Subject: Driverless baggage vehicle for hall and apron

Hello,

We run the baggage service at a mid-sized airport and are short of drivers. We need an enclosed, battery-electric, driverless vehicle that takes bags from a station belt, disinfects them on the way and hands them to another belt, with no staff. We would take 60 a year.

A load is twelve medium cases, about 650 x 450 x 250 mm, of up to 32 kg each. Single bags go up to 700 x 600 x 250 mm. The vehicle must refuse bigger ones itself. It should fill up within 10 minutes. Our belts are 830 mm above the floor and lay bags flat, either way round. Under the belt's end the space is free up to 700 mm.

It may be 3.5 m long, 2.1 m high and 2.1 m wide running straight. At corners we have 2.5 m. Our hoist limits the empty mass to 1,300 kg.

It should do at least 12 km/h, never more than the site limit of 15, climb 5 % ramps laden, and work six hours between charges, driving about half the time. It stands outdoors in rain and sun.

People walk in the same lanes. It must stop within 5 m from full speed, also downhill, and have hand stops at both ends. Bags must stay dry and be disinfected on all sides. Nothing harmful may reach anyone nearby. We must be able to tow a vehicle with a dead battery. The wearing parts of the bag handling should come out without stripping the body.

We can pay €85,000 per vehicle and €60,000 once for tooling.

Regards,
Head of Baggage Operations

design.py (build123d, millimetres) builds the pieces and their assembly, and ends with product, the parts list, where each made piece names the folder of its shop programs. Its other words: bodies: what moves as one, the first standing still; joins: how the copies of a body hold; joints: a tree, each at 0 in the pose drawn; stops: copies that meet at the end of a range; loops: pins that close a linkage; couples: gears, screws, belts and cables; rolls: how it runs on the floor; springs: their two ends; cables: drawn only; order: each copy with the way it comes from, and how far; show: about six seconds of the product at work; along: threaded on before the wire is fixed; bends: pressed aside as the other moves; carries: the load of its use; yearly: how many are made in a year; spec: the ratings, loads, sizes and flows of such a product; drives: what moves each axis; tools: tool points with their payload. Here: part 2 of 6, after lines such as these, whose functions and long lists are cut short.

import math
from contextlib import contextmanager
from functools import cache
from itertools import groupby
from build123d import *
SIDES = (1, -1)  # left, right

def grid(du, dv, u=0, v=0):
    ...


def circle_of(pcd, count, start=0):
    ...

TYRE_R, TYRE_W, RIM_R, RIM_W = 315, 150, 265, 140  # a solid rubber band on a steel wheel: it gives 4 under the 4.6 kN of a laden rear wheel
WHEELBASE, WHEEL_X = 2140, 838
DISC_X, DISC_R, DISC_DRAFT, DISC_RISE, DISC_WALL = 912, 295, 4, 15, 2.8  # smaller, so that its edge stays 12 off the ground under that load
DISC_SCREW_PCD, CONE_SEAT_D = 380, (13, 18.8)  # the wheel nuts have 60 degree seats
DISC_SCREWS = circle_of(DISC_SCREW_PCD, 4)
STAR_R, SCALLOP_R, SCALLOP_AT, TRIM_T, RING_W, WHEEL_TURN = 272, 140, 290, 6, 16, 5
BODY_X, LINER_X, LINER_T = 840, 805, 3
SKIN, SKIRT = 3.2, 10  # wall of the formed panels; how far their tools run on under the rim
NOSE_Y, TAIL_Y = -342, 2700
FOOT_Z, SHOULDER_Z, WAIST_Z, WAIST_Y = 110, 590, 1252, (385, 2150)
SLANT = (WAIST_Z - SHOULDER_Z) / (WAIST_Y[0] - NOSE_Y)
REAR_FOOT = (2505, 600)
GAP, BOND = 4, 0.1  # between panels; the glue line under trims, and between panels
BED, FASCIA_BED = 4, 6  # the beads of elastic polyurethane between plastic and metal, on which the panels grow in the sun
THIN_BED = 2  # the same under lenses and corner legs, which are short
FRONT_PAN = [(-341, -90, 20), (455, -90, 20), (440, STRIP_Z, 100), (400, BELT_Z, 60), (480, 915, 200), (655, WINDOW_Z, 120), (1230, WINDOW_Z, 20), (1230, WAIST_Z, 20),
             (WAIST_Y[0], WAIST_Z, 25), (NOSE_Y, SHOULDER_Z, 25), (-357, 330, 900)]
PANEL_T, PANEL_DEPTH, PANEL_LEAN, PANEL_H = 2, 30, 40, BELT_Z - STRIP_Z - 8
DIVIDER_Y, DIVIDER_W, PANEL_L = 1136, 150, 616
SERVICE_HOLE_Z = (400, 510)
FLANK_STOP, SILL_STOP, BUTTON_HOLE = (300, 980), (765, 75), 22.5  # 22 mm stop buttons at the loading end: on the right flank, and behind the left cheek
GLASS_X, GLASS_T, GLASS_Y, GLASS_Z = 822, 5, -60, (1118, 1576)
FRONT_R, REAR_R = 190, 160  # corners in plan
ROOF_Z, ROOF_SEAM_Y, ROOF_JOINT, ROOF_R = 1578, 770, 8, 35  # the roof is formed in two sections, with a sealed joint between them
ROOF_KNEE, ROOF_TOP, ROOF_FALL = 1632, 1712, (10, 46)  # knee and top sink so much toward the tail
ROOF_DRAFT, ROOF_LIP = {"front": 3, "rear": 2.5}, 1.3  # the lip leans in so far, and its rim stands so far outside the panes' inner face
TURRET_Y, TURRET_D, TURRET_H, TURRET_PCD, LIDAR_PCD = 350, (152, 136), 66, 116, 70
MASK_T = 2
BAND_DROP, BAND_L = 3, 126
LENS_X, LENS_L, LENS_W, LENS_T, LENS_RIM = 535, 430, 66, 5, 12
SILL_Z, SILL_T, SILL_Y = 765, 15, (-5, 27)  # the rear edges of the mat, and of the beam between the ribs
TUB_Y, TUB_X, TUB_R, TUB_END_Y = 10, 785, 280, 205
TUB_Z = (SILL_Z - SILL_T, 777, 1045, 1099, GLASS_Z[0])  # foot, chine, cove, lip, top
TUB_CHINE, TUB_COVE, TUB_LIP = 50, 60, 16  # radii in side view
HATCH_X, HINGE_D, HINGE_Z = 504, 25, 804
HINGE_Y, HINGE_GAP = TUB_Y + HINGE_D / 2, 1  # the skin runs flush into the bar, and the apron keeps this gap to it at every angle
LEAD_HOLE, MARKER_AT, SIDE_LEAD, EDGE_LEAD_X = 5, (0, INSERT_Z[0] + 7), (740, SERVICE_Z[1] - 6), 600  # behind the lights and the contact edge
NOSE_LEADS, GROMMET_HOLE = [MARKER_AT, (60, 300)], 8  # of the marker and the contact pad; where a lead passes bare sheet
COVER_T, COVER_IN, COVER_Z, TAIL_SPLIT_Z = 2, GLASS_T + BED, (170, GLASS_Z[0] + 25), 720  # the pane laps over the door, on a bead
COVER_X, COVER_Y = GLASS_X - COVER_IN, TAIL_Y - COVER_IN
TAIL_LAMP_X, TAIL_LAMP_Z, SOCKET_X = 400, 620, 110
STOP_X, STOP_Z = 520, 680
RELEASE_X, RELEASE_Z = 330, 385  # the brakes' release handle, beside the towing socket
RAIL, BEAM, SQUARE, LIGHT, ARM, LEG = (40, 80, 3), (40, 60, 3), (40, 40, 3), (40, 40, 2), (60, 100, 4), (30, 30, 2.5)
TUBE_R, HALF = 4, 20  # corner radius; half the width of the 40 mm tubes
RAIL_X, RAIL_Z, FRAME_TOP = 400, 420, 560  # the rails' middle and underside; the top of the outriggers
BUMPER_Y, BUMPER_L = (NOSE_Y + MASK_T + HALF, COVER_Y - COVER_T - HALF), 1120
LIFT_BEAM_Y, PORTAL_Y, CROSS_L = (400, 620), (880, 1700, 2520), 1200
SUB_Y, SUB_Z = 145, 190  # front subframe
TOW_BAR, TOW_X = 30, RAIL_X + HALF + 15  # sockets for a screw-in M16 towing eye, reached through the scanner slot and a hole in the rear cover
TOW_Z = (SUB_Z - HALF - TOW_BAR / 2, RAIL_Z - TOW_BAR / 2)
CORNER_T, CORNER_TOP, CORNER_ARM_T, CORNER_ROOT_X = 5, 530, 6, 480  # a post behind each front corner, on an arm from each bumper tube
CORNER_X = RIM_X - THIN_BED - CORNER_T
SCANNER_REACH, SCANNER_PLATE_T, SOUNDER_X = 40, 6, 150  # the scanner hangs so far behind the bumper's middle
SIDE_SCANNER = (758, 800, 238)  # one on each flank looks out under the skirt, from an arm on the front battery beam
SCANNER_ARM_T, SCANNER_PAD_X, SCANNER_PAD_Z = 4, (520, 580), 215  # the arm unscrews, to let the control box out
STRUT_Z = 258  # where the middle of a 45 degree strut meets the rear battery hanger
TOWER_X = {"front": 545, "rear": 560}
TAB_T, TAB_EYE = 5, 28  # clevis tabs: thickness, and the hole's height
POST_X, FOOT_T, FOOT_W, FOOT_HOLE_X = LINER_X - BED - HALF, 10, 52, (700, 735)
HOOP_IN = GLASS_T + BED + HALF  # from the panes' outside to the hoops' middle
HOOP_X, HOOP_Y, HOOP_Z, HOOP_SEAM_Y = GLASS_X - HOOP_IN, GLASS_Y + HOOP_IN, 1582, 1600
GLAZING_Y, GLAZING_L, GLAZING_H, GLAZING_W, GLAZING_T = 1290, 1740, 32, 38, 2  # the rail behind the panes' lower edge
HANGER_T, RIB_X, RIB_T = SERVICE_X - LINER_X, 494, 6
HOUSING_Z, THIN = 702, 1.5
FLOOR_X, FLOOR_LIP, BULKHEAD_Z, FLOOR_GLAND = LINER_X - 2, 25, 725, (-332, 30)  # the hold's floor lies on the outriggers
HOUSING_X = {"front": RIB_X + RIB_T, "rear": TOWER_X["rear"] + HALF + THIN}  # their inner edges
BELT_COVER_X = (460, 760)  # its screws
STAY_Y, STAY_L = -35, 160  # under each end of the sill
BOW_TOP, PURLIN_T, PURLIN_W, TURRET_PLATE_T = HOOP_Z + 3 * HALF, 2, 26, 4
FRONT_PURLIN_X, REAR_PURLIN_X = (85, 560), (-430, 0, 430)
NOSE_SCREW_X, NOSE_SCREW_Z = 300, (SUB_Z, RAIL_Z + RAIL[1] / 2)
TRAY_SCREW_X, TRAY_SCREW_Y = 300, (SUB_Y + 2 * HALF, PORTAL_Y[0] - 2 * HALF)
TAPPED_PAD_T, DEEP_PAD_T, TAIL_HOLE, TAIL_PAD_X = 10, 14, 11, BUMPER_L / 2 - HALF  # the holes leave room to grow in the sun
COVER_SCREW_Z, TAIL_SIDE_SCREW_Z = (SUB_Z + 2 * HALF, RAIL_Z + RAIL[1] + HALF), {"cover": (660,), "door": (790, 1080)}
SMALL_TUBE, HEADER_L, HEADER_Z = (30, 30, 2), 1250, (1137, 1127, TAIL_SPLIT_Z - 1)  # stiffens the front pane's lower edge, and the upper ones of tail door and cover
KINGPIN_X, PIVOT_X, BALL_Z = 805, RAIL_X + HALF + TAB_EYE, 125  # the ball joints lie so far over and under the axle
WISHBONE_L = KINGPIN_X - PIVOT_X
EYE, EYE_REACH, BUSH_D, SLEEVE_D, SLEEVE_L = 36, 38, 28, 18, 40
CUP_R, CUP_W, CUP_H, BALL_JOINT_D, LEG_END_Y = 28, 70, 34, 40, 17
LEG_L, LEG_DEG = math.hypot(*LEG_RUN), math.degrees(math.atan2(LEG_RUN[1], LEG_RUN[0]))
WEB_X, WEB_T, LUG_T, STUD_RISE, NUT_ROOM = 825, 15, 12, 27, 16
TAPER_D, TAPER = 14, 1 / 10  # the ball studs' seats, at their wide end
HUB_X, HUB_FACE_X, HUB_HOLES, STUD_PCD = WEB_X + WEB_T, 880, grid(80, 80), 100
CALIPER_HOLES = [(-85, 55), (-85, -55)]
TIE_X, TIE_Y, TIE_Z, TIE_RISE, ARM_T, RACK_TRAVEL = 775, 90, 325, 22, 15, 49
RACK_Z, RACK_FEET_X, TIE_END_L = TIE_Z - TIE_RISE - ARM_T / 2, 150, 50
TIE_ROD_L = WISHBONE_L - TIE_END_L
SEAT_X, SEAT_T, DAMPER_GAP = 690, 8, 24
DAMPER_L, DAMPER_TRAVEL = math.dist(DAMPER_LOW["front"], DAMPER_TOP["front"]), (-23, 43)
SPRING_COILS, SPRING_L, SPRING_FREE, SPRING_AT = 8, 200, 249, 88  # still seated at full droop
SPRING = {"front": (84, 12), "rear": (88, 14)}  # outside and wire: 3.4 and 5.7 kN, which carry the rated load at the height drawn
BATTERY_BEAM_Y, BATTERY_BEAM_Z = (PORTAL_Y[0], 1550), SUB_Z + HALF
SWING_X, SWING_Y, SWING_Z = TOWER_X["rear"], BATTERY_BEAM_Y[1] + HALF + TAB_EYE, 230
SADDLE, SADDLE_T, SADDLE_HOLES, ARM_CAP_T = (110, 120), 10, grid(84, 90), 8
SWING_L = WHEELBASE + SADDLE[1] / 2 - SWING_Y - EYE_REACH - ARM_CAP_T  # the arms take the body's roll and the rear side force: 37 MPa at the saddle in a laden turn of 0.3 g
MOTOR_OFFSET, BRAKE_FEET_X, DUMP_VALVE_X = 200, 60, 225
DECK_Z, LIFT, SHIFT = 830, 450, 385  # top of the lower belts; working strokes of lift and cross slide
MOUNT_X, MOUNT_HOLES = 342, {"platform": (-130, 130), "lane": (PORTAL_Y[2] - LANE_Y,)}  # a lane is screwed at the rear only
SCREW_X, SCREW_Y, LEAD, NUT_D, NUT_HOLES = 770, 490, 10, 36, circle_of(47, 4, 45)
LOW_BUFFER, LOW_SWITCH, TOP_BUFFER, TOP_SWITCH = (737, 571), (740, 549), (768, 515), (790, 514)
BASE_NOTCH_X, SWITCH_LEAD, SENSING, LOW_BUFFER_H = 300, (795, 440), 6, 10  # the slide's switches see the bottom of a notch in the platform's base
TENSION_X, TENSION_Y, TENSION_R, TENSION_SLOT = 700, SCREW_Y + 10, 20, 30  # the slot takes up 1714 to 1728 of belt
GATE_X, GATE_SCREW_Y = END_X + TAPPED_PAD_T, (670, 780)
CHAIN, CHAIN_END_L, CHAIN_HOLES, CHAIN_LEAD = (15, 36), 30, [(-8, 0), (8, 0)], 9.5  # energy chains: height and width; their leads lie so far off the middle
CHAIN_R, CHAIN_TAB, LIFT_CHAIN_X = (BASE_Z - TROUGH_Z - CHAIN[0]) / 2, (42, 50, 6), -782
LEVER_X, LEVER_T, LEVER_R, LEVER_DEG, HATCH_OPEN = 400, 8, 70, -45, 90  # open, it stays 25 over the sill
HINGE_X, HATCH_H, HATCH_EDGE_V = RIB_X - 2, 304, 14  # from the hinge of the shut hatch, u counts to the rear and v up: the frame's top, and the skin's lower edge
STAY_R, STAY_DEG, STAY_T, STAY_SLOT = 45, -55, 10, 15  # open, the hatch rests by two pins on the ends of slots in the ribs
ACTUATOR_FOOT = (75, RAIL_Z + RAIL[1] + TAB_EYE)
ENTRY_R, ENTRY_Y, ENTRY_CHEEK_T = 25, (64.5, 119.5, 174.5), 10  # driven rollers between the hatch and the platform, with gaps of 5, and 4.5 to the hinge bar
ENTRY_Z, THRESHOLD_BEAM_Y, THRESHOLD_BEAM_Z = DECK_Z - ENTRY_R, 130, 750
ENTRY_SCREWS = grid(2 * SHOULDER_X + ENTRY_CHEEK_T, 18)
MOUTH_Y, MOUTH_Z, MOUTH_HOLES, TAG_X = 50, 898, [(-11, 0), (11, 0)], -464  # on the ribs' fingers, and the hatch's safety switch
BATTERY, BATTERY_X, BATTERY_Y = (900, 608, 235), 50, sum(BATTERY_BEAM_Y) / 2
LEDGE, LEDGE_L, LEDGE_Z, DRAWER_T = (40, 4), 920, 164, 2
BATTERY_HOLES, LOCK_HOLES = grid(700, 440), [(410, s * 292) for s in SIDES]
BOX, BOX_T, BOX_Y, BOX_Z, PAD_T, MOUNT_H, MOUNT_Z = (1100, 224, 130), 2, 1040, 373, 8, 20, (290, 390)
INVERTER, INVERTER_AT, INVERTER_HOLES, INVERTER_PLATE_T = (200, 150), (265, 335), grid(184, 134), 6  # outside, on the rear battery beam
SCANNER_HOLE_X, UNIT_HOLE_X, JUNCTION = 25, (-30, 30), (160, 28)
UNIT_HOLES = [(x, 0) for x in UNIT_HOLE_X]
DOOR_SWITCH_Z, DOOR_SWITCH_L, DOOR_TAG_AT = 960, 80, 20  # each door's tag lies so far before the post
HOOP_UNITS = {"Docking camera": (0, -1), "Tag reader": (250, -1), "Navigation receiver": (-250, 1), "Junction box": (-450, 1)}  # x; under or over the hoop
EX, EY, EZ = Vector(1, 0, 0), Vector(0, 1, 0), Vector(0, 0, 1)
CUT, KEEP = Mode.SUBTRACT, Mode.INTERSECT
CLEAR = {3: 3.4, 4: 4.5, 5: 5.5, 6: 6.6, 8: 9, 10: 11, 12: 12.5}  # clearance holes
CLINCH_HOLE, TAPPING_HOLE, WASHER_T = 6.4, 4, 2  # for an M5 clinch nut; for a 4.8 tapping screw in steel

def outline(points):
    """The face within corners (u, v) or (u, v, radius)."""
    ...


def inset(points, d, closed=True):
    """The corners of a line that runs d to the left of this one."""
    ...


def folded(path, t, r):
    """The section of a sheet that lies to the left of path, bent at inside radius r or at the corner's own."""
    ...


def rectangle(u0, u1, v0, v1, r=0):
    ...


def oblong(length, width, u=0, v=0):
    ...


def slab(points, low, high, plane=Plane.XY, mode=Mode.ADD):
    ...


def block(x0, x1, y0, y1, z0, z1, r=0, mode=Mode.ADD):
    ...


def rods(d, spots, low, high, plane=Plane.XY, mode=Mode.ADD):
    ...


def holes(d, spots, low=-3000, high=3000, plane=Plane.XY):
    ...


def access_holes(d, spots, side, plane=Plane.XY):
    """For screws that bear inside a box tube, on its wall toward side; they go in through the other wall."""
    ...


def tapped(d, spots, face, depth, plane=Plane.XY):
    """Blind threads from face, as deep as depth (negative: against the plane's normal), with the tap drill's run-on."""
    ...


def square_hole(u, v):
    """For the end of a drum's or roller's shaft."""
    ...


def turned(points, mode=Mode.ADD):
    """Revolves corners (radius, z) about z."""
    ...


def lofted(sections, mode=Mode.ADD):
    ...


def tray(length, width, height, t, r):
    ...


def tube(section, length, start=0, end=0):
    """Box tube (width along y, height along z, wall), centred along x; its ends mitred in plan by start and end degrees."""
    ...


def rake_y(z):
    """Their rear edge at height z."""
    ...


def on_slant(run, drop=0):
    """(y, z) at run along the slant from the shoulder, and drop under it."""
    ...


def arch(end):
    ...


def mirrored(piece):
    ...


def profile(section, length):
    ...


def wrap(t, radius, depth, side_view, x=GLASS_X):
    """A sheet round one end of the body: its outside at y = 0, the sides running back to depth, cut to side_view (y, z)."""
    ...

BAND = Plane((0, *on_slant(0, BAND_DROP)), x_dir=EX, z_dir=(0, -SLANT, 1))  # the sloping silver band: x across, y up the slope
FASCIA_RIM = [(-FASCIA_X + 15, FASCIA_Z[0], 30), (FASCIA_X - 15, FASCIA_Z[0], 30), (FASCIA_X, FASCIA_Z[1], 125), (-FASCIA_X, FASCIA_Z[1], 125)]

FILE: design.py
def make_tub_fillet():
    """Lies on a tub corner's edge, and shuts the crescent between it and the pane; turned over, it serves the other side."""
    x, y, r = GLASS_X - GLASS_T - BOND, GLASS_Y + GLASS_T + BOND, FRONT_R - GLASS_T
    with BuildPart() as strip:
        slab(folded([(HEADER_L / 2 + 2, y), (x, y), (x, TUB_END_Y + 10)], 24, r - 24), -LINER_T / 2, LINER_T / 2)
    return strip.part


LIP_Y = GLASS_Y + 2 + SKIN  # the inner face of the tub's lip


def hatch_seal():
    """Stuck behind a tub corner, where it senses a finger; the hatch squeezes its bead by a fifth."""
    t, bead = 3, 0.7
    way = lambda lip, cove: [(LIP_Y, TUB_Z[-1] - 1), (LIP_Y, TUB_Z[3] + 0.47 * SKIN, TUB_LIP - SKIN - lip), (TUB_Y + SKIN, TUB_Z[2] + 0.47 * SKIN, TUB_COVE + SKIN - cove), (TUB_Y + SKIN, HINGE_Z + 18)]
    with BuildPart() as seal:
        slab(folded(way(t, 0), t, 0), HATCH_X - 11, HATCH_X + 9, Plane.YZ)
        slab(folded(way(0, bead)[::-1], bead, 0), HATCH_X - 11, HATCH_X - 5, Plane.YZ)
    return seal.part


def make_left_hatch_seal():
    return hatch_seal()


def make_right_hatch_seal():
    return mirrored(hatch_seal())


def make_hatch_edge():
    """Senses a finger at the hatch's upper edge; the pane squeezes its lip by a fifth."""
    return profile([(0, -7), (10, -7), (10, 0), (2, 0), (0, GAP + 1), (-SKIN, GAP + 1), (-SKIN, 0), (0, 0)], 2 * HINGE_X)


SILL_DROP = BAND_DROP + SILL_T  # the sill beam's slope lies so far under the slant
SILL_KNEE = (on_slant(0, SILL_DROP)[0] + (TUB_Z[0] - on_slant(0, SILL_DROP)[1]) / SLANT, TUB_Z[0])
WEAR_W, WEAR_T, WEAR_RUN, WEAR_Y = 20, 5, 238, -50
WEAR_STRIPS = [Plane((0, *on_slant(WEAR_RUN, BAND_DROP + 4)), x_dir=EX, z_dir=BAND.z_dir), Plane((0, WEAR_Y, SILL_Z - 4))]


def sill_section():
    """The ribbed rubber ledge, with a groove for each wear strip."""
    ribs = [on_slant(BAND_L + 1 + 14 * k + run, BAND_DROP + drop) for k in range(7) for run, drop in ((0, 0), (8, 0), (10, 4), (12, 4))]
    sides = ((-10.5, 0), (-10.5, 4), (10.5, 4), (10.5, 0))
    groove = [on_slant(WEAR_RUN + run, BAND_DROP + drop) for run, drop in ((-13, 0), *sides, (20, 0))]
    top = [(SILL_KNEE[0], SILL_Z)] + [(WEAR_Y + run, SILL_Z - drop) for run, drop in sides] + [(SILL_Y[0] - 4, SILL_Z), (SILL_Y[0], SILL_Z - 4), (SILL_Y[0], TUB_Z[0])]
    return ribs + groove + top + [SILL_KNEE, on_slant(BAND_L + 1, SILL_DROP)]


def make_sill_mat():
    return profile(sill_section(), 2 * LINER_X - 2)


def make_wear_strip():
    return profile(rectangle(-WEAR_W / 2, WEAR_W / 2, 0, WEAR_T), 2 * LINER_X - 2)


def tail_skin(name, low, high):
    """The sheet round the tail between two heights."""
    foot, top = COVER_Z
    view = [(TAIL_Y, foot), (2527, foot), (REAR_FOOT[0] + 6, REAR_FOOT[1]), (rake_y(top) + GAP, top), (TAIL_Y, top)]
    wrap(COVER_T, REAR_R - COVER_IN, 700, [(COVER_Y - y, z) for y, z in view], COVER_X)
    block(-BODY_X, BODY_X, -10, 700, low, high, mode=KEEP)
    holes(TAIL_HOLE, [(COVER_Y - PORTAL_Y[2], z) for z in TAIL_SIDE_SCREW_Z[name]], plane=Plane.YZ)


def make_rear_cover():
    with BuildPart() as cover:
        tail_skin("cover", COVER_Z[0], TAIL_SPLIT_Z - GAP / 2)
        for s in SIDES:
            slab(oblong(LENS_L - 2 * LENS_RIM, LENS_W - 2 * LENS_RIM, s * TAIL_LAMP_X, TAIL_LAMP_Z), -10, 10, Plane.XZ, CUT)
        holes(BUTTON_HOLE, [(s * STOP_X, STOP_Z) for s in SIDES] + [(0, TAIL_LAMP_Z), (-TOW_X, TOW_Z[1]), (-RELEASE_X, RELEASE_Z)], -10, 10, Plane.XZ)  # stop buttons, isolator, towing eye and brake release
        holes(LEAD_HOLE, [(EDGE_LEAD_X, SUB_Z)], -10, 10, Plane.XZ)
        holes(36, [(SOCKET_X, TAIL_LAMP_Z)], -10, 10, Plane.XZ)  # charging socket
        holes(TAIL_HOLE, [(s * TAIL_PAD_X, z) for s in SIDES for z in COVER_SCREW_Z], -10, 10, Plane.XZ)
    return cover.part


def make_tail_door():
    with BuildPart() as door:
        tail_skin("door", TAIL_SPLIT_Z + GAP / 2, COVER_Z[1])
    return door.part


def small_tube(length):
    with BuildPart() as bar:
        tube(SMALL_TUBE, length)
    return bar.part


def make_header_rail():
    with BuildPart() as rail:
        tube(SMALL_TUBE, HEADER_L)
        access_holes(4, UNIT_HOLES, 1)  # the front one carries the bag gauge
    return rail.part


def disc_form(wall):
    """The dark dish behind a wheel's star, with a raised middle."""
    top, deep = DISC_RISE - wall, SKIRT if wall else 0
    with BuildPart() as form:
        turned([(0, -deep), (DISC_R - 1.02 * wall + DISC_DRAFT * (1 + deep / DISC_RISE), -deep), (DISC_R - 0.82 * wall, top, 5 - wall), (258, top), (215, DISC_WALL - wall + 0.1), (160, DISC_WALL - wall + 0.1), (120, top), (0, top)])
    return form.part


def make_wheel_disc():
    with BuildPart() as disc:
        add(disc_form(0))
        add(disc_form(DISC_WALL), mode=CUT)
        holes(CLEAR[6], DISC_SCREWS)
    return disc.part


def make_wheel_star():
    with BuildPart() as star:
        with BuildSketch():
            Circle(STAR_R)
            with PolarLocations(SCALLOP_AT, 4):
                Circle(SCALLOP_R, mode=CUT)
            for turn in (0, 90):
                SlotOverall(84, 18, rotation=turn, mode=CUT)
        extrude(amount=TRIM_T)
    return star.part


def make_wheel_ring():
    with BuildPart() as ring:
        turned(rectangle(DISC_R - 1 - RING_W, DISC_R - 1, 0, TRIM_T))
    return ring.part


def make_tyre():
    w = TYRE_W / 2
    with BuildPart() as tyre:
        turned([(RIM_R, -RIM_W / 2), (RIM_R + 13, -w), (TYRE_R, -w, 34), (TYRE_R, w, 34), (RIM_R + 13, w), (RIM_R, RIM_W / 2)])
        for z in (-22, 0, 22):
            turned(rectangle(TYRE_R - 6, TYRE_R + 1, z - 3, z + 3), CUT)
    return tyre.part


# ======== Lower frame and cage: MIG welded, then powder coated

TUBES = {  # section and length of the square-cut tubes
    "Main rail": (RAIL, BUMPER_Y[1] - BUMPER_Y[0] - 2 * HALF), "Bumper beam": (RAIL, BUMPER_L), "Lower bumper": (SQUARE, BUMPER_L),
    "Lift outrigger": (BEAM, 2 * LINER_X), "Cage outrigger": (BEAM, 2 * LINER_X), "Front cross beam": (BEAM, 2 * (TOWER_X["front"] + HALF)), "Battery beam": (RAIL, CROSS_L),
    "Front tower": (BEAM, 2 * (SUB_Y + HALF)), "Rear tower": (BEAM, PORTAL_Y[2] - PORTAL_Y[1] + 2 * HALF),
    "Subframe post": (SQUARE, RAIL_Z - SUB_Z - HALF), "Subframe rail": (SQUARE, SUB_Y + HALF - BUMPER_Y[0]), "Subframe tie": (SQUARE, 2 * (RAIL_X - HALF)),
    "Rack beam": (SQUARE, 2 * (RAIL_X - HALF)), "Battery hanger": (SQUARE, RAIL_Z - BATTERY_BEAM_Z - RAIL[1] / 2), "Threshold beam": (LIGHT, 2 * RIB_X),
    "Cage post": (LIGHT, HOOP_Z - HALF - FRAME_TOP - FOOT_T), "Crossbar": (LIGHT, 2 * (POST_X - HALF)), "Waist rail": (LIGHT, PORTAL_Y[1] - PORTAL_Y[0] - 2 * HALF),
    "Swing arm": (ARM, SWING_L), "Swing tie": (SQUARE, 2 * SWING_X - ARM[0]), "Gate bar": (LIGHT, 2 * GATE_X)}
STRUT_L = (RAIL_Z - STRUT_Z) * math.sqrt(2)
BOW_L = 2 * (HOOP_X + 3 - HALF)
POST_Z = FRAME_TOP + FOOT_T + TUBES["Cage post"][1] / 2


def both(*xs):
    """Spots on a tube's middle line, either side of its middle."""
    return [(s * x, 0) for x in xs for s in SIDES]


def cut_tube(name, *screwings, tapping=()):
    """screwings: what access_holes takes. tapping: how far from the middle screws enter the wall from below: tapping screws in a thin one, M4 in a thick one."""
    with BuildPart() as length:
        tube(*TUBES[name])
        for screwing in screwings:
            access_holes(*screwing)
        if tapping:
            holes(TAPPING_HOLE, both(*tapping), -50, 0)
    return length.part


def make_main_rail():
    return cut_tube("Main rail")


def make_bumper_beam():
    return cut_tube("Bumper beam", (4, UNIT_HOLES, -1, Plane.XZ), (5, both(NOSE_SCREW_X), 1, Plane.XZ))


def make_lower_bumper():
    return cut_tube("Lower bumper", (4, [(SOUNDER_X + u, 0) for u in UNIT_HOLE_X], 1), (5, both(NOSE_SCREW_X), 1, Plane.XZ))


def make_lift_outrigger():
    return cut_tube("Lift outrigger", tapping=BELT_COVER_X)


def make_cage_outrigger():
    return cut_tube("Cage outrigger", (10, both(*FOOT_HOLE_X), 1))


def make_front_cross_beam():
    return cut_tube("Front cross beam", (8, both(BRAKE_FEET_X), 1, Plane.XZ))


def make_battery_beam():
    return cut_tube("Battery beam")


def make_front_tower():
    return cut_tube("Front tower")


def make_rear_tower():
    return cut_tube("Rear tower")


def make_subframe_post():
    return cut_tube("Subframe post")


def make_subframe_rail():
    return cut_tube("Subframe rail")


def make_subframe_tie():
    return cut_tube("Subframe tie")


def make_rack_beam():
    return cut_tube("Rack beam", (10, both(RACK_FEET_X), 1, Plane.XZ))


def make_battery_hanger():
    return cut_tube("Battery hanger")


def make_hanger_strut():
    """Takes the rear axle's push and pull from the hanger to the rail."""
    with BuildPart() as strut:
        tube(SQUARE, STRUT_L, -45, 45)
    return strut.part


def make_threshold_beam():
    return cut_tube("Threshold beam", (5, ENTRY_SCREWS, 1), (4, UNIT_HOLES, 1, Plane.XZ))


def make_cage_post():
    return cut_tube("Cage post", (4, [(DOOR_SWITCH_Z - POST_Z + x, 0) for x in UNIT_HOLE_X], 1))


def make_crossbar():
    return cut_tube("Crossbar", (5, both(SHIFT - MOUNT_X, SHIFT + MOUNT_X), 1), (4, UNIT_HOLES, -1, Plane.XZ), tapping=(SHIFT,))


def make_waist_rail():
    return cut_tube("Waist rail")


def make_glazing_rail():
    """Lies on the waist rail, and passes outside two posts; y points outward."""
    with BuildPart() as rail:
        add(profile(folded([(-GLAZING_W, 0), (0, 0), (0, GLAZING_H)], GLAZING_T, 2 * GLAZING_T), GLAZING_L))
        for y in PORTAL_Y[:2]:
            block(y - GLAZING_Y - HALF - 1, y - GLAZING_Y + HALF + 1, -2 * GLAZING_W, POST_X - HOOP_X + 1, 0, GLAZING_T, mode=CUT)
    return rail.part


def make_roof_bow():
    """Its ends are mitred to pass under the roof's bevel; -y is up."""
    with BuildPart() as bow:
        tube(LIGHT, BOW_L, -45, 45)
        holes(TAPPING_HOLE, both(SHIFT), plane=Plane.XZ)
    return bow.part


CEILING_Z = ROOF_TOP - SKIN - BED  # the purlins' top


def purlin(top, side_view):
    """A web at x = 0, cut to side_view, with a flange toward +x at top, on which the roof is bonded."""
    with BuildPart() as rib:
        slab(folded([(PURLIN_W, top), (0, top), (0, top - 140)], PURLIN_T, PURLIN_T), -2000, 1000, Plane.XZ)
        slab(side_view, 0, PURLIN_W, Plane.YZ, KEEP)
    return rib.part


def front_purlin():
    foot, low, rear = HOOP_Z + HALF, CEILING_Z - 10, PORTAL_Y[0] + HALF
    return purlin(CEILING_Z, [(HOOP_Y - 8, foot), (HOOP_Y + HALF, foot), (HOOP_Y + HALF, foot - 36), (HOOP_Y + 34, foot - 36), (50, BOW_TOP), (rear, BOW_TOP), (rear, low - 10), (ROOF_SEAM_Y - 5, low), (ROOF_SEAM_Y - 5, ROOF_TOP), (40, ROOF_TOP), (40, low),
                      (25, low), (HOOP_Y - 8, foot + 26)])


def make_left_front_purlin():
    return front_purlin()


def make_right_front_purlin():
    return mirrored(front_purlin())


ROOF_SLOPE = ROOF_FALL[1] / (TAIL_Y - ROOF_SEAM_Y)
ROOF_UP = Vector(0, ROOF_SLOPE, 1)


def make_rear_purlin():
    """Drawn with its flange level, from the roof's seam; its web tapers as the roof falls."""
    foot = lambda y: (y, (BOW_TOP - CEILING_Z) * math.hypot(1, ROOF_SLOPE) + y * ROOF_SLOPE)
    length = PORTAL_Y[2] + HALF - ROOF_SEAM_Y
    return purlin(0, [foot(5), foot(length), (length, 0), (5, 0)])


def make_turret_plate():
    """Welded between the two middle purlins; the roof is clamped on it."""
    x = FRONT_PURLIN_X[0]
    with BuildPart() as plate:
        slab(folded([(x, -34), (x, 0), (-x, 0), (-x, -34)], TURRET_PLATE_T, TURRET_PLATE_T), -TURRET_D[0] / 2, TURRET_D[0] / 2, Plane.XZ)
        holes(CLEAR[6], circle_of(TURRET_PCD, 4, 45))
        holes(20, [(0, 0)])
    return plate.part


def tapped_pad(t):
    with BuildPart() as pad:
        block(-HALF, HALF, -HALF, HALF, -t, 0, 2)
        holes(8, [(0, 0)])
    return pad.part


def make_tapped_pad():
    return tapped_pad(TAPPED_PAD_T)


def make_deep_tapped_pad():
    return tapped_pad(DEEP_PAD_T)


HOOPS = {"front": (HOOP_SEAM_Y - HOOP_Y, FRONT_R - HOOP_IN), "rear": (TAIL_Y - HOOP_IN - HOOP_SEAM_Y, REAR_R - HOOP_IN)}  # leg, bend radius


def along_hoop(section, leg, radius, x=HOOP_X):
    """Sweeps a section, whose x points inward, along a U with its middle at the origin and its legs toward +y."""
    with BuildLine(mode=Mode.PRIVATE) as path:
        FilletPolyline((-x, leg), (-x, 0), (x, 0), (x, leg), radius=radius)
    sweep(Plane((-x, leg, 0), x_dir=EX, z_dir=-EY) * section, path.wire())


def hoop(leg, radius):
    w, h, wall = LIGHT
    with BuildSketch(mode=Mode.PRIVATE) as section:
        RectangleRounded(w, h, TUBE_R)
        RectangleRounded(w - 2 * wall, h - 2 * wall, TUBE_R - wall, mode=CUT)
    along_hoop(section.sketch, leg, radius)


def make_front_hoop():
    with BuildPart() as rail:
        hoop(*HOOPS["front"])
        for x, level in HOOP_UNITS.values():
            access_holes(4, [(x + u, 0) for u in UNIT_HOLE_X], level)
    return rail.part


def make_rear_hoop():
    with BuildPart() as rail:
        hoop(*HOOPS["rear"])
    return rail.part


# ---- Adhesive beads, as they lie when the panels are on

BEAD_W, BEAD_SHORT = 20, 35  # the purlins' beads end so far from the roof's seam
BEAD_L = {"front": ROOF_SEAM_Y - BEAD_SHORT - 45, "rear": PORTAL_Y[2] + HALF - ROOF_SEAM_Y - BEAD_SHORT}


def hoop_bead(end):
    """Carries the panes below, and the roof's leaning lip above."""
    pane, rim = -HALF - BED, ROOF_Z - HOOP_Z
    with BuildPart() as bead:
        along_hoop(outline([(-HALF, 1 - HALF), (-HALF, HALF - TUBE_R), (pane - 0.25, HALF - TUBE_R), (pane - ROOF_LIP, rim), (pane, rim - 1), (pane, 1 - HALF)]), *HOOPS[end])
    return bead.part


def make_front_hoop_bead():
    return hoop_bead("front")


def make_rear_hoop_bead():
    return hoop_bead("rear")


def straight_bead(length):
    return profile(rectangle(-BEAD_W / 2, BEAD_W / 2, 0, BED), length)


def make_front_purlin_bead():
    return straight_bead(BEAD_L["front"])


def make_rear_purlin_bead():
    return straight_bead(BEAD_L["rear"])


def make_glazing_bead():
    return straight_bead(GLAZING_L - 2 * HALF)


def make_liner_bead():
    """Runs up two posts and along the waist rails; drawn in side view."""
    half, top = BEAD_W / 2, WAIST_Z - HALF
    with BuildPart() as bead:
        block(PORTAL_Y[0] - half, WAIST_Y[1] - half, top - half, top + half, 0, BED)
        for y in PORTAL_Y[:2]:
            block(y - half, y + half, SHOULDER_Z, top, 0, BED)
    return bead.part


def make_header_bead():
    return straight_bead(HEADER_L)


def make_short_bead():
    return straight_bead(STAY_L - 10)


def make_tail_door_bead():
    """Carries the rear pane on the door's upper edge."""
    with BuildPart() as bead:
        along_hoop(outline(rectangle(-BED, 0, -BEAD_W / 2, BEAD_W / 2)), COVER_Y - rake_y(GLASS_Z[0]) - 2 * GAP, REAR_R - COVER_IN, COVER_X)
    return bead.part


def make_panel_bead():
    """Lies under the three flanges of a side panel, and rises inside them."""
    half, wide, high = PANEL_H / 2, 12, 12
    with BuildPart() as bead:
        block(0, PANEL_L, -half, half, 0, BED)
        block(PANEL_T, PANEL_L, PANEL_T - half, half - PANEL_T, BED, high)
        block(wide, PANEL_L, wide - half, half - wide, 0, high, mode=CUT)
    return bead.part


def make_fascia_bead():
    """Lies under the fascia's rim, and rises inside its sloping wall."""
    wide, rise = 18, 2
    with BuildPart() as bead:
        slab(FASCIA_RIM, -FASCIA_BED, 0)
        lofted([Pos(0, 0, z) * outline(inset(FASCIA_RIM, 1.4 * SKIN + z)) for z in (0, rise)])
        slab(inset(FASCIA_RIM, wide), -FASCIA_BED, rise, mode=CUT)
    return bead.part


# ---- Plates and sheets of the frame


def make_clevis_tab():
    """Its hole at the origin, its welded edge toward -y."""
    with BuildPart() as tab:
        slab([(-18, -TAB_EYE), (18, -TAB_EYE), (18, 18, 18), (-18, 18, 18)], -TAB_T / 2, TAB_T / 2)
        holes(CLEAR[12], [(0, 0)])
    return tab.part


def make_cage_foot():
    with BuildPart() as foot:
        block(FOOT_HOLE_X[0] - 20, LINER_X, -FOOT_W / 2, FOOT_W / 2, 0, FOOT_T, 2)
        holes(10, [(x, 0) for x in FOOT_HOLE_X])
    return foot.part


def make_panel_hanger():
    with BuildPart() as hanger:
        block(-HALF, HALF, SERVICE_HOLE_Z[0] - 20, FRAME_TOP, 0, HANGER_T, 4)
        holes(6, [(0, z) for z in SERVICE_HOLE_Z])
    return hanger.part


def make_box_pad():
    with BuildPart() as pad:
        block(-15, 15, MOUNT_Z[0] - 22, MOUNT_Z[1] + 22, 0, PAD_T, 4)
        holes(8, [(0, z) for z in MOUNT_Z])
    return pad.part


def make_tow_socket():
    with BuildPart() as socket:
        block(-TOW_BAR / 2, TOW_BAR / 2, -TOW_BAR / 2, TOW_BAR / 2, -HALF, HALF)
        holes(16, [(0, 0)])
    return socket.part


def corner_strip(t):
    """Follows the side frame's leg; drawn in side view."""
    with BuildPart() as strip:
        slab(FRONT_PAN, 0, t)
        block(NOSE_Y - 30, BUMPER_Y[0] + HALF, FOOT_Z, CORNER_TOP, 0, t, mode=KEEP)
        slab(arch("front"), 0, t, mode=CUT)
    return strip.part


def make_corner_post():
    return corner_strip(CORNER_T)


def make_corner_bead():
    """Bonds the side frame's leg on the post."""
    return corner_strip(THIN_BED)


def make_corner_arm():
    """Tapers from the bumper's width, to clear the steered tyre; y counts from the bumper's middle."""
    with BuildPart() as arm:
        slab([(CORNER_ROOT_X, -HALF), (CORNER_X, -HALF), (CORNER_X, -2), (BUMPER_L / 2, HALF), (CORNER_ROOT_X, HALF)], -CORNER_ARM_T / 2, CORNER_ARM_T / 2)
    return arm.part


def make_scanner_plate():
    """y counts from the bumper's middle."""
    with BuildPart() as plate:
        block(-45, 45, 4 - HALF, SCANNER_REACH + 40, 0, SCANNER_PLATE_T, 6)
        holes(CLEAR[6], [(x, SCANNER_REACH) for x, y in both(SCANNER_HOLE_X)])
    return plate.part


SCANNER_ARM_X, SCANNER_ARM_Y = (SCANNER_PAD_X[0] + SIDE_SCANNER[0]) / 2, BATTERY_BEAM_Y[0] - HALF - TAPPED_PAD_T


def make_scanner_arm():
    """An angle, screwed to two pads on the battery beam's front face; it has its holes at both ends, and fits either flank."""
    half, reach, t = SIDE_SCANNER[0] - SCANNER_ARM_X, SCANNER_ARM_Y - SIDE_SCANNER[1], SCANNER_ARM_T
    with BuildPart() as arm:
        slab(folded([(0, -38), (0, t), (-reach - 40, t)], t, t), -half - 16, half + 16, Plane.YZ)
        holes(CLEAR[6], grid(2 * half, 2 * SCANNER_HOLE_X, v=-reach))
        holes(CLEAR[8], [(s * (x - SCANNER_ARM_X), SCANNER_PAD_Z - SIDE_SCANNER[2]) for s in SIDES for x in SCANNER_PAD_X], plane=Plane.XZ)
    return arm.part


def make_inverter_plate():
    """Welded in the corner of hanger and beam."""
    z, half = INVERTER_AT[1], RAIL_X - HALF - INVERTER_AT[0]
    with BuildPart() as plate:
        block(-half, half, BATTERY_BEAM_Z + RAIL[1] / 2 - z, RAIL_Z - z, -INVERTER_PLATE_T, 0, 3)
        holes(6, INVERTER_HOLES)
    return plate.part


def make_battery_ledge():
    leg, wall = LEDGE
    with BuildPart() as ledge:
        slab([(0, 0), (leg, 0), (leg, wall), (wall, wall), (wall, leg), (0, leg)], -LEDGE_L / 2, LEDGE_L / 2, Plane.YZ)
        holes(CLEAR[8], [(s * LOCK_HOLES[0][0], BATTERY_Y - LOCK_HOLES[0][1] - BATTERY_BEAM_Y[0] - HALF) for s in SIDES])
    return ledge.part


def make_battery_drawer():
    with BuildPart() as drawer:
        tray(BATTERY[0] + 10, BATTERY[1] + 10, 60, DRAWER_T, DRAWER_T)
        holes(CLEAR[8], BATTERY_HOLES + LOCK_HOLES)
    return drawer.part


SILL_BEAM_T = 2.5

def make_sill_beam():
    """Its wings run back under the tub's corners."""
    with BuildPart() as beam:
        slab(folded([(TUB_END_Y + 2, TUB_Z[0]), SILL_KNEE, on_slant(BAND_L - 8, SILL_DROP)], SILL_BEAM_T, SILL_BEAM_T), -LINER_X, LINER_X, Plane.YZ)
        block(-RIB_X - RIB_T, RIB_X + RIB_T, SILL_Y[1], 2 * TUB_END_Y, HOUSING_Z, SILL_Z, mode=CUT)
        holes(BUTTON_HOLE, [SILL_STOP])
    return beam.part


def make_nose_rib():
    """Carries the sill, the hatch's hinge and the threshold, and is the wheel housing's inner wall; drawn in side view."""
    under, reach, top, front = TUB_Z[0] - SILL_BEAM_T, SUB_Y + HALF, DECK_Z - 6, SILL_Y[1] + 1
    knee = inset([(SILL_Y[1], TUB_Z[0]), SILL_KNEE, on_slant(0, SILL_DROP)], SILL_BEAM_T, closed=False)[1][0]
    play, shut = math.degrees((STAY_SLOT - 12) / 2 / STAY_R), 3  # the pin bears on the slot's upper end, and stays clear of its lower one
    with BuildPart() as rib:
        slab([(-reach, FRAME_TOP), (LIFT_BEAM_Y[0], FRAME_TOP), (LIFT_BEAM_Y[0], FRAME_TOP + 6), (reach, HOUSING_Z + 18, 10), (THRESHOLD_BEAM_Y + 26, top, 6), (HINGE_Y + STAY_R + 18, top, 6),
              (MOUTH_Y + 12, top + 40, 20), (MOUTH_Y + 12, MOUTH_Z + 24, 6), (MOUTH_Y - 12, MOUTH_Z + 24, 6), (MOUTH_Y - 12, top, 6), (HINGE_Y, HINGE_Z + 11), (front, HINGE_Z - 9), (front, under, 1),
              (knee, under, 6), (-205, under - (205 + knee) * SLANT), (-reach, 640)], 0, RIB_T)
        rods(HINGE_D, [(HINGE_Y, HINGE_Z)], 0, RIB_T)
        with BuildSketch():
            with BuildLine(mode=Mode.PRIVATE) as swing:
                CenterArc((HINGE_Y, HINGE_Z), STAY_R, STAY_DEG - shut, HATCH_OPEN + shut - play)
            SlotArc(swing.wire(), STAY_SLOT)
        extrude(amount=RIB_T, mode=CUT)
        holes(14, [(HINGE_Y, HINGE_Z)])
        holes(CLEAR[5], [(MOUTH_Y, MOUTH_Z + u) for u, v in MOUTH_HOLES])
    return rib.part


def make_sill_stay():
    """Holds the side liner and the wheel housing."""
    return profile(folded([(-40, 0), (0, 0), (0, TUB_Z[0] - SILL_BEAM_T - HOUSING_Z)], LINER_T, LINER_T), STAY_L)


def make_entry_cheek():
    """Holds the rollers' square ends, and the hatch's pin passes under its nose; drawn in side view."""
    front, rear, low, high = ENTRY_Y[0] - 18, ENTRY_Y[-1] + 22, THRESHOLD_BEAM_Z + HALF, DECK_Z - 6
    with BuildPart() as side:
        slab([(front, low + 13, 3), (THRESHOLD_BEAM_Y - 38, low + 13, 3), (THRESHOLD_BEAM_Y - 26, low), (rear, low, 3), (rear, high, 3), (front, high, 3)], 0, ENTRY_CHEEK_T)
        for y in ENTRY_Y:
            square_hole(y, ENTRY_Z)
        tapped(5, [(ENTRY_CHEEK_T / 2, THRESHOLD_BEAM_Y + v) for u, v in ENTRY_SCREWS[:2]], low, 12, Plane.ZX)
    return side.part


TRAY_SCREWS = [(s * TRAY_SCREW_X, y) for s in SIDES for y in TRAY_SCREW_Y]


def make_undertray():
    """Shuts the lift's well from below; its upper face lies on z = 0."""
    x = RAIL_X + HALF
    with BuildPart() as pan:
        slab(folded([(x, -18), (x, 0), (-x, 0), (-x, -18)], THIN, 2), -BATTERY_BEAM_Y[0] - 16, 16 - SUB_Y, Plane.XZ)
        holes(CLEAR[8], TRAY_SCREWS)
    return pan.part


def wheel_housing(end, path):
    return profile(folded(path, THIN, 2), FLOOR_X - HOUSING_X[end])


def make_front_wheel_housing():
    rear = LIFT_BEAM_Y[0] - HALF
    return wheel_housing("front", [(rear, 300), (rear, 530), (170, HOUSING_Z), (-170, HOUSING_Z), (NOSE_Y + MASK_T + 0.5, 546)])


REAR_HOUSING = [(PORTAL_Y[2] - HALF, 530), (WHEELBASE + 180, HOUSING_Z), (WHEELBASE - 180, HOUSING_Z), (PORTAL_Y[1] + HALF, 530)]


def make_rear_wheel_housing():
    return wheel_housing("rear", [(REAR_HOUSING[0][0], 300), *REAR_HOUSING, (REAR_HOUSING[-1][0], 300)])


def make_housing_wall():
    """Shuts a rear wheel housing over its tower; drawn in side view."""
    with BuildPart() as wall:
        slab(REAR_HOUSING, 0, THIN)
        block(0, TAIL_Y, FRAME_TOP, HOUSING_Z, 0, THIN, mode=KEEP)
    return wall.part


FOOT_NOTCH = (FOOT_HOLE_X[0] - 22, FOOT_W / 2 + 2)  # the floors pass the cage's feet


def make_front_floor():
    """From a bulkhead under the sill to the cage, between the ribs and the lift's feet; it lies on z = 0."""
    ribs, feet, wide, end = RIB_X - 1, TENSION_X - 20, LIFT_BEAM_Y[1] + HALF + 1, PORTAL_Y[0] - 1
    half = [(ribs, -SUB_Y - 1), (ribs, LIFT_BEAM_Y[0] + 2), (feet, LIFT_BEAM_Y[0] + 2), (feet, wide), (FLOOR_X, wide),
            (FLOOR_X, PORTAL_Y[0] - FOOT_NOTCH[1]), (FOOT_NOTCH[0], PORTAL_Y[0] - FOOT_NOTCH[1]), (FOOT_NOTCH[0], end)]
    with BuildPart() as floor:
        slab(folded([(-SUB_Y, BULKHEAD_Z - FRAME_TOP), (-SUB_Y, 0), (end, 0)], THIN, 2), -FLOOR_X, FLOOR_X, Plane.YZ)
        slab(half + [(-x, y) for x, y in half[::-1]], 0, BULKHEAD_Z, mode=KEEP)
        block(-LEVER_X - 61, -LEVER_X + 21, ACTUATOR_FOOT[0] - 25, ACTUATOR_FOOT[0] + 27, 0, THIN, 8, CUT)  # the gear case of the hatch's actuator
        block(-40, 40, SCREW_Y - 40, SCREW_Y + 40, 0, THIN, 8, CUT)  # the lift motor's screws, over its plate
        block(-FLOOR_X, LIFT_CHAIN_X + CHAIN[1] / 2, wide, wide + CHAIN[0], 0, THIN, mode=CUT)  # the leads of the lift's chain
        holes(25.3, [FLOOR_GLAND])
    return floor.part


def make_middle_floor():
    """One half, from the vehicle's middle outward."""
    half = (PORTAL_Y[1] - PORTAL_Y[0]) / 2
    with BuildPart() as floor:
        slab(folded([(0.5, FLOOR_LIP), (0.5, 0), (FLOOR_X, 0), (FLOOR_X, FLOOR_LIP)], THIN, 2), 1 - half, half - 1, Plane.XZ)
        for s in SIDES:
            block(FOOT_NOTCH[0], LINER_X, *sorted((s * (half - FOOT_NOTCH[1]), s * half)), 0, FLOOR_LIP, mode=CUT)
            block(TOWER_X["rear"] - HALF - 1, FOOT_NOTCH[0], *sorted((s * (half - HALF - 0.5), s * half)), 0, THIN, mode=CUT)  # and the rear tower
    return floor.part


def make_drain_tray():
    """The floor between the rear towers."""
    with BuildPart() as pan:
        tray(2 * (TOWER_X["rear"] - HALF - 1), PORTAL_Y[2] - PORTAL_Y[1] + HALF - 1, FLOOR_LIP, THIN, 2)
        holes(20, [(0, 340)])
    return pan.part


def make_tail_floor():
    """A shelf behind the last outrigger; the tail's leads pass its notch, over the bumper beam."""
    reach, x = COVER_Y - COVER_T - 2 - PORTAL_Y[2] - HALF, FLOOR_X
    with BuildPart() as floor:
        slab(folded([(reach, 0), (0, 0), (0, -40)], THIN, 2), -x, x, Plane.YZ)
        slab([(-x, -10), (x, -10), (x, reach, 140), (-x, reach, 140)], -50, 0, mode=KEEP)
        block(-BUMPER_L / 2, BUMPER_L / 2, reach - 32, reach + 20, -THIN, 0, 8, CUT)
    return floor.part


def make_belt_cover():
    """Under a lift belt; drawn from above for the left side, and turned over for the right."""
    with BuildPart() as cover:
        block(RAIL_X + HALF + 1, FLOOR_X, LIFT_BEAM_Y[0] - 16, LIFT_BEAM_Y[1] + 16, -THIN / 2, THIN / 2, 4)
        holes(CLEAR[4], [(x, y) for x in BELT_COVER_X for y in LIFT_BEAM_Y])
        holes(GROMMET_HOLE, [LOW_SWITCH, SWITCH_LEAD])
    return cover.part


# ======== Suspension

def make_swing_arm():
    return cut_tube("Swing arm")


def make_swing_tie():
    return cut_tube("Swing tie")


def make_axle_saddle():
    with BuildPart() as saddle:
        block(-SADDLE[0] / 2, SADDLE[0] / 2, -SADDLE[1] / 2, SADDLE[1] / 2, 0, SADDLE_T, 8)
        holes(CLEAR[10], SADDLE_HOLES)
    return saddle.part


def make_swing_arm_cap():
    """Closes an arm's front end, and carries its eye."""
    with BuildPart() as cap:
        block(-ARM[0] / 2, ARM[0] / 2, -ARM[1] / 2, ARM[1] / 2, 0, ARM_CAP_T, TUBE_R)
    return cap.part


def make_eye_block():
    with BuildPart() as eye:
        block(-EYE / 2, EYE_REACH, -EYE / 2, EYE / 2, -EYE / 2, EYE / 2)
        holes(BUSH_D, [(0, 0)])
        turned([(0, EYE / 2 - 0.6), (BUSH_D / 2, EYE / 2 - 0.6), (BUSH_D / 2 + 0.6, EYE / 2), (0, EYE / 2)], CUT)
    return eye.part


def make_wishbone_leg():
    with BuildPart() as leg:
        tube(LEG, LEG_L, LEG_DEG, LEG_DEG)
    return leg.part


CUP_OUTLINE = [(-CUP_R, -CUP_W / 2), (CUP_R, -CUP_W / 2, CUP_R), (CUP_R, CUP_W / 2, CUP_R), (-CUP_R, CUP_W / 2)]


def make_ball_cup():
    with BuildPart() as cup:
        slab(CUP_OUTLINE, -CUP_H / 2, CUP_H / 2)
        holes(BALL_JOINT_D, [(0, 0)])
        turned([(0, CUP_H / 2 - 0.6), (BALL_JOINT_D / 2, CUP_H / 2 - 0.6), (BALL_JOINT_D / 2 + 0.6, CUP_H / 2), (0, CUP_H / 2)], CUT)
    return cup.part


def make_spring_bridge():
    with BuildPart() as bridge:
        slab([(-30, -72, 4), (30, -46, 4), (30, 46, 4), (-30, 72, 4)], 0, SEAT_T)
    return bridge.part


def web_outline():
    """The knuckle's web and the rear axle's end plates, with ears for the caliper."""
    top = BALL_Z - STUD_RISE
    half = [(44, top, 4), (-44, top, 4), (-99, 68, 10), (-99, 43, 4), (-86, 43, 4)]
    return [(58, -60, 10), (58, 60, 10)] + half + [(u, -v, r) for u, v, r in half[::-1]]


def make_knuckle_web():
    with BuildPart() as web:
        slab(web_outline(), 0, WEB_T)
        holes(62, [(0, 0)])
        holes(CLEAR[10], HUB_HOLES + CALIPER_HOLES)
    return web.part


def taper_seat(u, v, top, t):
    """For a ball stud that enters downward at top."""
    add(Solid.make_cone((TAPER_D - TAPER * t) / 2, TAPER_D / 2, t, Plane((u, v, top - t))), mode=CUT)


def make_knuckle_lug():
    with BuildPart() as lug:
        slab([(-22, -22, 18), (WEB_X - KINGPIN_X, -36), (WEB_X - KINGPIN_X, 36), (-22, 22, 18)], -LUG_T / 2, LUG_T / 2)
        taper_seat(0, 0, LUG_T / 2, LUG_T)
    return lug.part


def make_left_steering_arm():
    x, root = TIE_X - KINGPIN_X, WEB_X - KINGPIN_X
    with BuildPart() as arm:
        slab([(root, 16), (root, 58), (x + 10, TIE_Y + 26, 16), (x - 26, TIE_Y + 4, 16), (-4, 16, 10)], 0, ARM_T)
        taper_seat(x, TIE_Y, ARM_T, ARM_T)
    return arm.part


def make_right_steering_arm():
    return mirrored(make_left_steering_arm())


TIE_HEX, TIE_THREAD, TIE_RELIEF = 17, 40, (4.6, 4)  # across flats; the threaded end's length; the relief's radius and width


def make_tie_rod():
    """M12, right-handed toward +z and left-handed toward -z: turning it sets the toe."""
    half, (root, relief) = TIE_ROD_L / 2, TIE_RELIEF
    shoulder = half - TIE_THREAD
    with BuildPart() as rod:
        slab(circle_of(TIE_HEX / math.cos(math.pi / 6), 6), -half, half)
        end = [(10, shoulder - 2), (8, shoulder), (root, shoulder), (root, shoulder + relief), (6, shoulder + relief), (6, half - 1.2), (4.8, half), (0, half)]
        turned([(r, -z) for r, z in end[::-1]] + end, KEEP)
    return rod.part


def coil_spring(outside, wire):
    with BuildPart() as spring:
        turned(rectangle(outside / 2 - wire, outside / 2, 0, SPRING_L))
    return spring.part


def make_front_coil_spring():
    return coil_spring(*SPRING["front"])


def make_rear_coil_spring():
    return coil_spring(*SPRING["rear"])


# ---- Bought running gear

def make_pivot_bush():
    """Two go into each eye; their flanges take the thrust."""
    bore, seat, end = SLEEVE_D / 2 + 0.05, BUSH_D / 2 + 0.2, SLEEVE_L / 2 - 0.2
    with BuildPart() as bush:
        turned([(bore, 0.5), (seat, 0.5), (seat, EYE / 2), (17, EYE / 2), (17, end), (bore, end)])
    return bush.part


def make_pivot_sleeve():
    with BuildPart() as sleeve:
        turned(rectangle(6.1, SLEEVE_D / 2, -SLEEVE_L / 2, SLEEVE_L / 2))
    return sleeve.part


def socket_room(ball_r, reach):
    """The seat of a ball, and the mouth in which its neck swings."""
    add(Solid.make_sphere(ball_r + 0.05), mode=CUT)
    turned([(0, 0), (0.6 * ball_r, 0), (0.8 * ball_r, 0.6 * ball_r), (0.8 * ball_r + 0.45 * (reach - 0.6 * ball_r), reach), (0, reach)], CUT)


def ball_stud(ball_r, neck_r, rise, grip):
    """Its cone ends 1.5 inside the seat, so that the nut draws it home."""
    tip, cone = rise + grip + NUT_ROOM, lambda depth: ((TAPER_D - TAPER * depth) / 2, rise + depth)
    with BuildPart() as stud:
        Sphere(ball_r)
        turned([(0, 0), (neck_r, 0), (neck_r, rise - 7), cone(-3), cone(grip - 1.5), (6, rise + grip - 1.5), (6, tip - 1), (5, tip), (0, tip)])
    return stud.part


def make_ball_joint():
    with BuildPart() as socket:
        turned([(0, -CUP_H / 2 - 3), (23, -CUP_H / 2 - 3), (23, -CUP_H / 2), (BALL_JOINT_D / 2 + 0.04, -CUP_H / 2), (BALL_JOINT_D / 2 + 0.04, CUP_H / 2 - 1), (BALL_JOINT_D / 2 - 1, CUP_H / 2), (0, CUP_H / 2)])
        socket_room(13, CUP_H / 2)
    return socket.part


def make_ball_joint_stud():
    return ball_stud(13, 7, STUD_RISE, LUG_T)


def make_tie_rod_end():
    with BuildPart() as end:
        turned([(0, -14), (15, -14, 5), (15, 11), (0, 11)])
        rods(19, [(0, 0)], 0, TIE_END_L, Plane.YZ)
        holes(12, [(0, 0)], 22, TIE_END_L, Plane.YZ)
        socket_room(10, 11)
    return end.part


def make_tie_rod_stud():
    return ball_stud(10, 5, TIE_RISE, ARM_T)


def make_inner_tie_rod_end():
    return make_tie_rod_end()


def make_inner_tie_rod_stud():
    return make_tie_rod_stud()


PISTON_Z = (120, 130)


def damper_eye(z, neck):
    rods(32, [(0, z)], -DAMPER_GAP / 2 + 0.45, DAMPER_GAP / 2 - 0.45, Plane.XZ)
    block(-10, 10, -10, 10, *neck)
    holes(12.2, [(0, z)], plane=Plane.XZ)


def make_damper_body():
    with BuildPart() as body:
        turned([(0, 30), (22, 30, 4), (22, 195, 2), (0, 195)])
        damper_eye(0, (10, 31))
        holes(36, [(0, 0)], PISTON_Z[0] + DAMPER_TRAVEL[0], PISTON_Z[1] + DAMPER_TRAVEL[1])
        holes(16.1, [(0, 0)], PISTON_Z[1], 200)
    return body.part


def make_damper_rod():
    seat = SPRING_AT + SPRING_L
    with BuildPart() as rod:
        turned([(0, PISTON_Z[0]), (17.9, PISTON_Z[0]), (17.9, PISTON_Z[1]), (8, PISTON_Z[1]), (8, seat - 8), (29, seat - 8), (29, seat), (46, seat), (46, seat + 4), (14, seat + 10), (0, seat + 10)])
        damper_eye(DAMPER_L, (seat + 9, DAMPER_L - 10))
    return rod.part


def make_spring_collar():
    with BuildPart() as collar:
        turned([(22, SPRING_AT - 10), (32, SPRING_AT - 10), (46, SPRING_AT - 4), (46, SPRING_AT), (29, SPRING_AT), (29, SPRING_AT + 8), (22, SPRING_AT + 8)])
    return collar.part


RACK_X, BELLOWS_X = TIE_X - WISHBONE_L, 335


def make_steering_gear():
    pleats = [(22 + 8 * (k % 2), 245 + 9 * k) for k in range(11)]
    with BuildPart() as gear:
        with BuildSketch():
            add(outline([(z, r) for r, z in [(13.1, BELLOWS_X), (13.1, -BELLOWS_X)] + [(r, -z) for r, z in pleats[::-1]] + pleats]))
        revolve(axis=Axis.X)
        for s in SIDES:
            block(s * RACK_FEET_X - 20, s * RACK_FEET_X + 20, 14, SUB_Y - HALF - TIE_Y, -18, 18, 3)
        rods(100, [(40, 0)], 15, 70, Plane.XZ)  # worm case
        rods(80, [(40, 0)], 70, 200, Plane.XZ)  # motor
        block(15, 65, -66, -20, 40, 62, 6)  # angle sensor and plug
        holes(10, both(RACK_FEET_X), -(SUB_Y - HALF - TIE_Y), -16, Plane.XZ)
    return gear.part


def make_steering_rack():
    with BuildPart() as rack:
        rods(26, [(0, 0)], -BELLOWS_X - RACK_TRAVEL, BELLOWS_X + RACK_TRAVEL, Plane.YZ)
        for s in SIDES:
            block(*sorted((s * (BELLOWS_X + RACK_TRAVEL), s * (RACK_X + 16))), -17, 17, -ARM_T / 2, ARM_T / 2, 2)
        for x, y in both(RACK_X):
            taper_seat(x, y, ARM_T / 2, ARM_T)
    return rack.part


def make_hub_bearing():
    """Like the other wheel parts it is drawn about z, which counts from the vehicle's middle."""
    with BuildPart() as unit:
        block(-52, 52, -52, 52, HUB_X, HUB_X + 12, 12)
        turned([(0, HUB_X - 11), (30.8, HUB_X - 11), (30.8, HUB_X), (42, HUB_X), (42, HUB_FACE_X - 10.1), (0, HUB_FACE_X - 10.1)])
        holes(45.1, [(0, 0)])
        holes(10, HUB_HOLES)
    return unit.part


def wheel_flange(inner):
    turned([(0, inner - 3), (26, inner - 3), (26, inner), (22.5, inner), (22.5, HUB_FACE_X - 10), (65, HUB_FACE_X - 10), (65, HUB_FACE_X), (30, HUB_FACE_X), (30, HUB_FACE_X + 14, 2), (0, HUB_FACE_X + 14)])
    rods(12, circle_of(STUD_PCD, 4), HUB_FACE_X, HUB_FACE_X + 26)


def make_hub():
    with BuildPart() as hub:
        wheel_flange(HUB_X - 11.1)
    return hub.part


def make_half_shaft():
    with BuildPart() as shaft:
        wheel_flange(700)
    return shaft.part


def make_brake_disc():
    with BuildPart() as disc:
        turned([(69, 856), (125, 856), (125, 866), (75, 866), (75, HUB_FACE_X + 6), (30.1, HUB_FACE_X + 6), (30.1, HUB_FACE_X), (69, HUB_FACE_X)])
        holes(13, circle_of(STUD_PCD, 4))
    return disc.part


def make_brake_caliper():
    with BuildPart() as caliper:
        block(-150, -92, -40, 40, HUB_X, 884, 12)
        slab([(-130, -38), (-96, -68, 6), (-72, -68, 10), (-72, -44, 4), (-92, -38), (-92, 38), (-72, 44, 4), (-72, 68, 10), (-96, 68, 6), (-130, 38)], HUB_X, HUB_X + 12)
        rods(46, [(-118, 0)], HUB_X - 22, HUB_X)
        holes(256, [(0, 0)], 855.5, 866.5)
        holes(10, CALIPER_HOLES)
    return caliper.part


RIM_FACE_X = HUB_FACE_X + 11


def on_studs(section, mode):
    """Turns a section about each wheel stud."""
    add([Pos(u, v) * Solid.revolve(Plane.XZ * outline(section), 360, Axis.Z) for u, v in circle_of(STUD_PCD, 4)], mode=mode)


def make_wheel_rim():
    inner, outer, (small, large) = WHEEL_X - RIM_W / 2, WHEEL_X + RIM_W / 2, CONE_SEAT_D
    with BuildPart() as rim:
        turned([(30.1, HUB_FACE_X + 6), (80, HUB_FACE_X + 6), (120, 894), (RIM_R - 4, 890), (RIM_R - 4, inner), (RIM_R, inner), (RIM_R, outer), (RIM_R - 4, outer),
                (RIM_R - 4, 894), (120, 898), (80, RIM_FACE_X), (30.1, RIM_FACE_X)])
        rods(16, DISC_SCREWS, 894, DISC_X + 0.1)
        holes(6, DISC_SCREWS, DISC_X - 13, DISC_X + 1)
        on_studs([(0, HUB_FACE_X + 6), (small / 2, HUB_FACE_X + 6), (large / 2, RIM_FACE_X), (0, RIM_FACE_X)], CUT)
        holes(70, circle_of(DISC_SCREW_PCD, 8, 22.5))
    return rim.part


AXLE_PAD = SWING_Z + HALF + SADDLE_T - TYRE_R


def make_rear_axle():
    with BuildPart() as axle:
        rods(70, [(0, 0)], -HUB_X, HUB_X, Plane.YZ)
        with BuildSketch():  # differential case
            add(outline([(-130, 0), (130, 0), (130, 35), (55, 110, 20), (-55, 110, 20), (-130, 35)]))
        revolve(axis=Axis.X)
        slab(rectangle(-MOTOR_OFFSET - 90, 0, -90, 90, 80), -60, 40, Plane.YZ)  # reducer
        for s in SIDES:
            end = Plane((0, 0, 0), x_dir=EY, z_dir=s * EX)
            slab(web_outline(), WEB_X, HUB_X, end)
            rods(84, [(0, 0)], HUB_X, HUB_FACE_X - 10.1, end)
            holes(CLEAR[10], CALIPER_HOLES, WEB_X, HUB_X, end)
            holes(45.1, [(0, 0)], 700.1, HUB_FACE_X, end)
            holes(52.4, [(0, 0)], 696.8, 700.1, end)
            block(s * SWING_X - SADDLE[0] / 2, s * SWING_X + SADDLE[0] / 2, -SADDLE[1] / 2, SADDLE[1] / 2, AXLE_PAD, -10, 8)
            holes(10, [(s * SWING_X + u, v) for u, v in SADDLE_HOLES], AXLE_PAD, AXLE_PAD + 20)
    return axle.part


def make_traction_motor():
    with BuildPart() as motor:
        turned([(0, 0), (85, 0), (85, 20), (74, 20), (74, 230), (85, 230), (85, 250), (68, 250), (68, 300, 10), (0, 300)])
        with Locations((0, 0, 125)), PolarLocations(78, 20):
            Box(14, 4, 210)  # cooling fins
        block(-40, 40, 60, 104, 150, 240, 6)  # terminal box
    return motor.part


def make_brake_actuator():
    """Its feet lie on z = 0."""
    with BuildPart() as unit:
        block(-80, 80, -30, 30, 0, 76, 6)
        rods(64, [(0, 42)], -200, -80, Plane.YZ)  # servo
        rods(36, [(0, 42)], 80, 190, Plane.YZ)  # master cylinder
        block(100, 170, 14, 70, 20, 64, 10)  # reservoir
        block(190, DUMP_VALVE_X, -14, 14, 28, 56, 3)  # dump valve, from the accumulator to the reservoir
        holes(8, both(BRAKE_FEET_X), 0, 20)
    return unit.part
